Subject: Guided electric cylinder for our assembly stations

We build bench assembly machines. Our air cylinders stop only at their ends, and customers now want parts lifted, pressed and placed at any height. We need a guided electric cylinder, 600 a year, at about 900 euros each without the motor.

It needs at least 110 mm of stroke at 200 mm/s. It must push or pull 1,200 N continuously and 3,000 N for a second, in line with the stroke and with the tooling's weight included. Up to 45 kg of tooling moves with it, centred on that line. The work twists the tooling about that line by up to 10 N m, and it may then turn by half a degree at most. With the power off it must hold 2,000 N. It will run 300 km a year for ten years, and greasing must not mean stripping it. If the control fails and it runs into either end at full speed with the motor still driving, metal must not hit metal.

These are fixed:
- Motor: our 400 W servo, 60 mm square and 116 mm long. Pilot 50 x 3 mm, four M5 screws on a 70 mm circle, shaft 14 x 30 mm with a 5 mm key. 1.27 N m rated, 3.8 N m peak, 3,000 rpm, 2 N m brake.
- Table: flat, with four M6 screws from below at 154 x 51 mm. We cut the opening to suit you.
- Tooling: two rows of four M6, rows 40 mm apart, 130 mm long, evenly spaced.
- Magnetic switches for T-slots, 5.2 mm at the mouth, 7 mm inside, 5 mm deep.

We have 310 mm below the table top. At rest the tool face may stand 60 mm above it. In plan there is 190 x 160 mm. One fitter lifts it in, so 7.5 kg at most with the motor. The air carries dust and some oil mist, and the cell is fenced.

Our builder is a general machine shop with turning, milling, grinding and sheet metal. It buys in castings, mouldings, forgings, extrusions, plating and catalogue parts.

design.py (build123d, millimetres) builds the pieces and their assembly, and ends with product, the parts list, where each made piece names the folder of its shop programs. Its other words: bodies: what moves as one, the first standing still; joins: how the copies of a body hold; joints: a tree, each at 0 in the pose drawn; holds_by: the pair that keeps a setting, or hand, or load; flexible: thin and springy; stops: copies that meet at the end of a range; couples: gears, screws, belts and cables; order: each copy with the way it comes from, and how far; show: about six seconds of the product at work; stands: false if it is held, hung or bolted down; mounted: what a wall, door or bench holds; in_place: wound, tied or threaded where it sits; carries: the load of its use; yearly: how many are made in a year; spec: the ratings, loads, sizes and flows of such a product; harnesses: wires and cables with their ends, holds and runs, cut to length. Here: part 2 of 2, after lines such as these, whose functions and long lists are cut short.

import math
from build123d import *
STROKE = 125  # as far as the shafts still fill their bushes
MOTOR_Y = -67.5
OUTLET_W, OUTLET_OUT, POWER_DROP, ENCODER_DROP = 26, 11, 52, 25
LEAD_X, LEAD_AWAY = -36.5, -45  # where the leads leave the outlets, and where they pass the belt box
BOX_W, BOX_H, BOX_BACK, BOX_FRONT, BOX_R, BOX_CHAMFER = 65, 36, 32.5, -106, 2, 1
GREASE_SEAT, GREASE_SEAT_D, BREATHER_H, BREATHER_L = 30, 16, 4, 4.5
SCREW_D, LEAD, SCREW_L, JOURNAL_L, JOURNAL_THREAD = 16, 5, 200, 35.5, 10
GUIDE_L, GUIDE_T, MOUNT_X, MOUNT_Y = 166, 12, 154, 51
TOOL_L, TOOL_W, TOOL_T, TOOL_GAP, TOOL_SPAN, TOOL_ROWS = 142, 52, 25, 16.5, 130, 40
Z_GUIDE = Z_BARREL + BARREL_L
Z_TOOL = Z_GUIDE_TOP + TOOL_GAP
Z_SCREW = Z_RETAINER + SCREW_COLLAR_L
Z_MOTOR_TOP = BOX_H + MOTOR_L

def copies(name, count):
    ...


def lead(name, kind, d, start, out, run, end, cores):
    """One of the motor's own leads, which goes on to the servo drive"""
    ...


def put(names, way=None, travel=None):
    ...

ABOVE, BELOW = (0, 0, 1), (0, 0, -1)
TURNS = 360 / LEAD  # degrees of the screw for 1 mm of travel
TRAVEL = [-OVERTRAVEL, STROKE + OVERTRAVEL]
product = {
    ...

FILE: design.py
    "joints": [
        # Without power its spring-set brake holds 2.5 kN at the rod, with no help from friction: 1.8 times the rated thrust
        {"name": "motor", "type": "hinge", "on": "frame", "moves": "rotor", "at": [0, MOTOR_Y, BOX_H], "axis": BELOW, "range": [TURNS * mm for mm in TRAVEL], "holds_by": ["Servo motor-1", "Motor shaft-1"]},
        {"name": "screw", "type": "hinge", "on": "frame", "moves": "screw", "at": [0, 0, Z_SCREW], "axis": BELOW},
        {"name": "support", "type": "hinge", "on": "screw", "moves": "support", "at": [0, 0, Z_SCREW + SCREW_L], "axis": BELOW},  # it runs loose and greased on the screw's tip
        {"name": "stroke", "type": "slide", "on": "frame", "moves": "ram", "at": [0, 0, Z_GUIDE], "axis": ABOVE, "range": TRAVEL},
    ],
    "couples": [
        {"follows": "screw", "drive": "motor", "between": ["Screw pulley-1", "Motor pulley-1"], "belt": "Timing belt-1"},
        {"follows": "stroke", "drive": "screw", "ratio": 1 / TURNS, "between": ["Ball nut-1", "Ball screw-1"]},
    ],
    "stops": [
        {"joint": "stroke", "at": TRAVEL[0], "between": ["Striker ring-1", "Rear bumper-1"]},
        {"joint": "stroke", "at": TRAVEL[1], "between": ["Front bumper-1", "Guide plate-1"]},
    ],
    "order": [
        put("Bearing block-1"),
        put(["Bearing outer ring-1", "Bearing inner ring-1"], ABOVE, 25),
        put(["Bearing outer ring-2", "Bearing inner ring-2"], ABOVE, 15),
        put("Retainer-1", ABOVE, 10),
        put(copies("Retainer screw", 4), ABOVE, 25),
        put("Rear bumper-1", ABOVE, 10),
        {"group": "drive screw", "steps": [
            put(["Ball screw-1", "Ball nut-1"]),
            put("Grease nipple-1", (0, 1, 0), 15),
            put("Piston-1", ABOVE, 200),
            put("Striker ring-1", BELOW, 75),
            put(copies("Nut screw", 6), BELOW, 95),
            {"put": ["Wear band-1"], "in_place": "opened"},
            {"put": ["Magnet ring-1"], "in_place": "opened"},
            put("Front bumper-1", ABOVE, 145),
            put("Tip support-1", ABOVE, 15),
            put("Circlip-1", ABOVE, 10),
            {"group": "rod", "steps": [put("Rod-1"), put("Rod end-1", ABOVE, 30)]},  # 60 N m, with the rod in a split clamp
            put("@rod", ABOVE, 155),  # 40 N m, between the rod end's flats and the piston's flat
        ]},
        put("Screw collar-1", ABOVE, 15),
        put("@drive screw", ABOVE, 75),
        put("Sleeve-1", BELOW, 40),
        put("Lock nut-1", BELOW, 35),  # tightened once the keyed pulley is on, by which a belt wrench holds the screw
        put("Key-1", (1, 0, 0), 35),
        put("Screw pulley-1", BELOW, 25),
        put("Drive end screw-1", BELOW, 20),
        put("Slide key-1", (0, -1, 0), 15),
        put("Barrel-1", ABOVE, 285),
        put(copies("Block screw", 4), BELOW, 65),
        {"group": "guide", "steps": [
            put("Guide plate-1"),
            put("Rod bush-1", BELOW, 20),
            put("Wiper-1", ABOVE, 10),
            put(copies("Ball bush", 2), ABOVE, 60),
            put(copies("Bush screw", 8), ABOVE, 20),
        ]},
        put("@guide", ABOVE, 100),
        put(copies("Guide screw", 4), ABOVE, 65),
        {"group": "head", "steps": [
            put("Tooling plate-1"),
            put(copies("Guide shaft", 2), BELOW, 10),
            put(copies("Shaft screw", 2), ABOVE, 45),  # each shaft is held in a split clamp
        ]},
        put("@head", ABOVE, 230),
        put("Rod nut-1", ABOVE, 20),  # last, with a spanner on the rod end's flats so that the slide key stays free
        put("Breather-1", (0, 1, 0), 15),  # after the nut is greased through its port
        put("Belt box-1", BELOW, 40),
        put(copies("Box screw", 4), BELOW, 50),
        put("Tension plate-1", BELOW, 40),
        put(copies("Tension screw", 2), (0, -1, 0), 20),
        put(["Servo motor-1", "Motor shaft-1"], ABOVE, 40),
        put(copies("Motor screw", 4), ABOVE, 130),
        {"group": "belt", "steps": [
            put("Motor pulley-1"),
            {"put": ["Timing belt-1"], "in_place": "wound"},  # the endless belt is hung over the flanges
        ]},
        put("@belt", BELOW, 30),  # the belt's far end slides onto the plain pulley
        put("Motor end screw-1", BELOW, 20),
        put("Pulley cover-1", BELOW, 10),
        put(copies("Cover screw", 5), BELOW, 15),
    ],
    "harnesses": [  # only the motor is live, and PE earths it; fuse and overload cut-out are in the servo drive
        lead("Motor power", "6x0.5 screened cable", 7.2, [LEAD_X, MOTOR_Y, Z_MOTOR_TOP - POWER_DROP], BELOW, [95.5], [LEAD_AWAY, MOTOR_Y, 5],
             [("U", "red", 2.8), ("V", "white", 2.8), ("W", "black", 2.8), ("PE", "green-yellow", 0), ("BRAKE+", "brown", 0.3), ("BRAKE-", "blue", 0.3)]),
        lead("Encoder", "6x0.14 screened cable", 5, [LEAD_X + 2, MOTOR_Y + OUTLET_W / 2, Z_MOTOR_TOP - ENCODER_DROP / 2], (0, 1, 0), [157, [LEAD_X, -22, 100]], [LEAD_AWAY, -22, 5],
             [("+5V", "red", 0.2), ("0V", "black", 0.2), ("BAT+", "pink", 0), ("BAT-", "grey", 0), ("DATA+", "blue", 0), ("DATA-", "violet", 0)]),
    ],
    "show": [
        {"move": {"motor": TURNS * STROKE}, "seconds": 2.5},
        {"move": {"motor": TURNS * STROKE / 2}, "seconds": 1.5},
        {"move": {"motor": 0}, "seconds": 2},
    ],
    "stands": False,
    "mounted": ["Guide plate-1"],  # its underside lies flat on the machine's table, round a cut-out for barrel and bushes
    "carries": [{"on": ["Tooling plate-1"], "newtons": 1350}],  # on the rod's axis; of this, 55 kg may be moving mass, and the guides take 20 N m
    "spec": {
        "volts": 230,
        "watts": 400,
        "size": [GUIDE_L, GREASE_SEAT + BREATHER_H - BOX_FRONT, Z_TOOL + TOOL_T],
        "grams": 6300,
        "work": [{"drive": "motor", "by": "motor", "out": "stroke", "travel": STROKE, "newtons": 1350, "rated": 1270}],
        "loads": [{"on": "Tooling plate-1", "newtons": 4000, "way": way, "at": [0, 0, Z_TOOL + TOOL_T]} for way in (BELOW, ABOVE)],
        "mates": [["Belt box-1", "servo 60 input", [0, MOTOR_Y, BOX_H], ABOVE], ["Motor pulley-1", "keyed hub 14"], ["Bearing block-1", "housing seat 7201"],
                  ["Piston-1", "nut housing 16"], ["Guide shaft-1", "rod LM16"], ["Tooling plate-1", "M6"], ["Guide plate-1", "M6"]],
    },
}
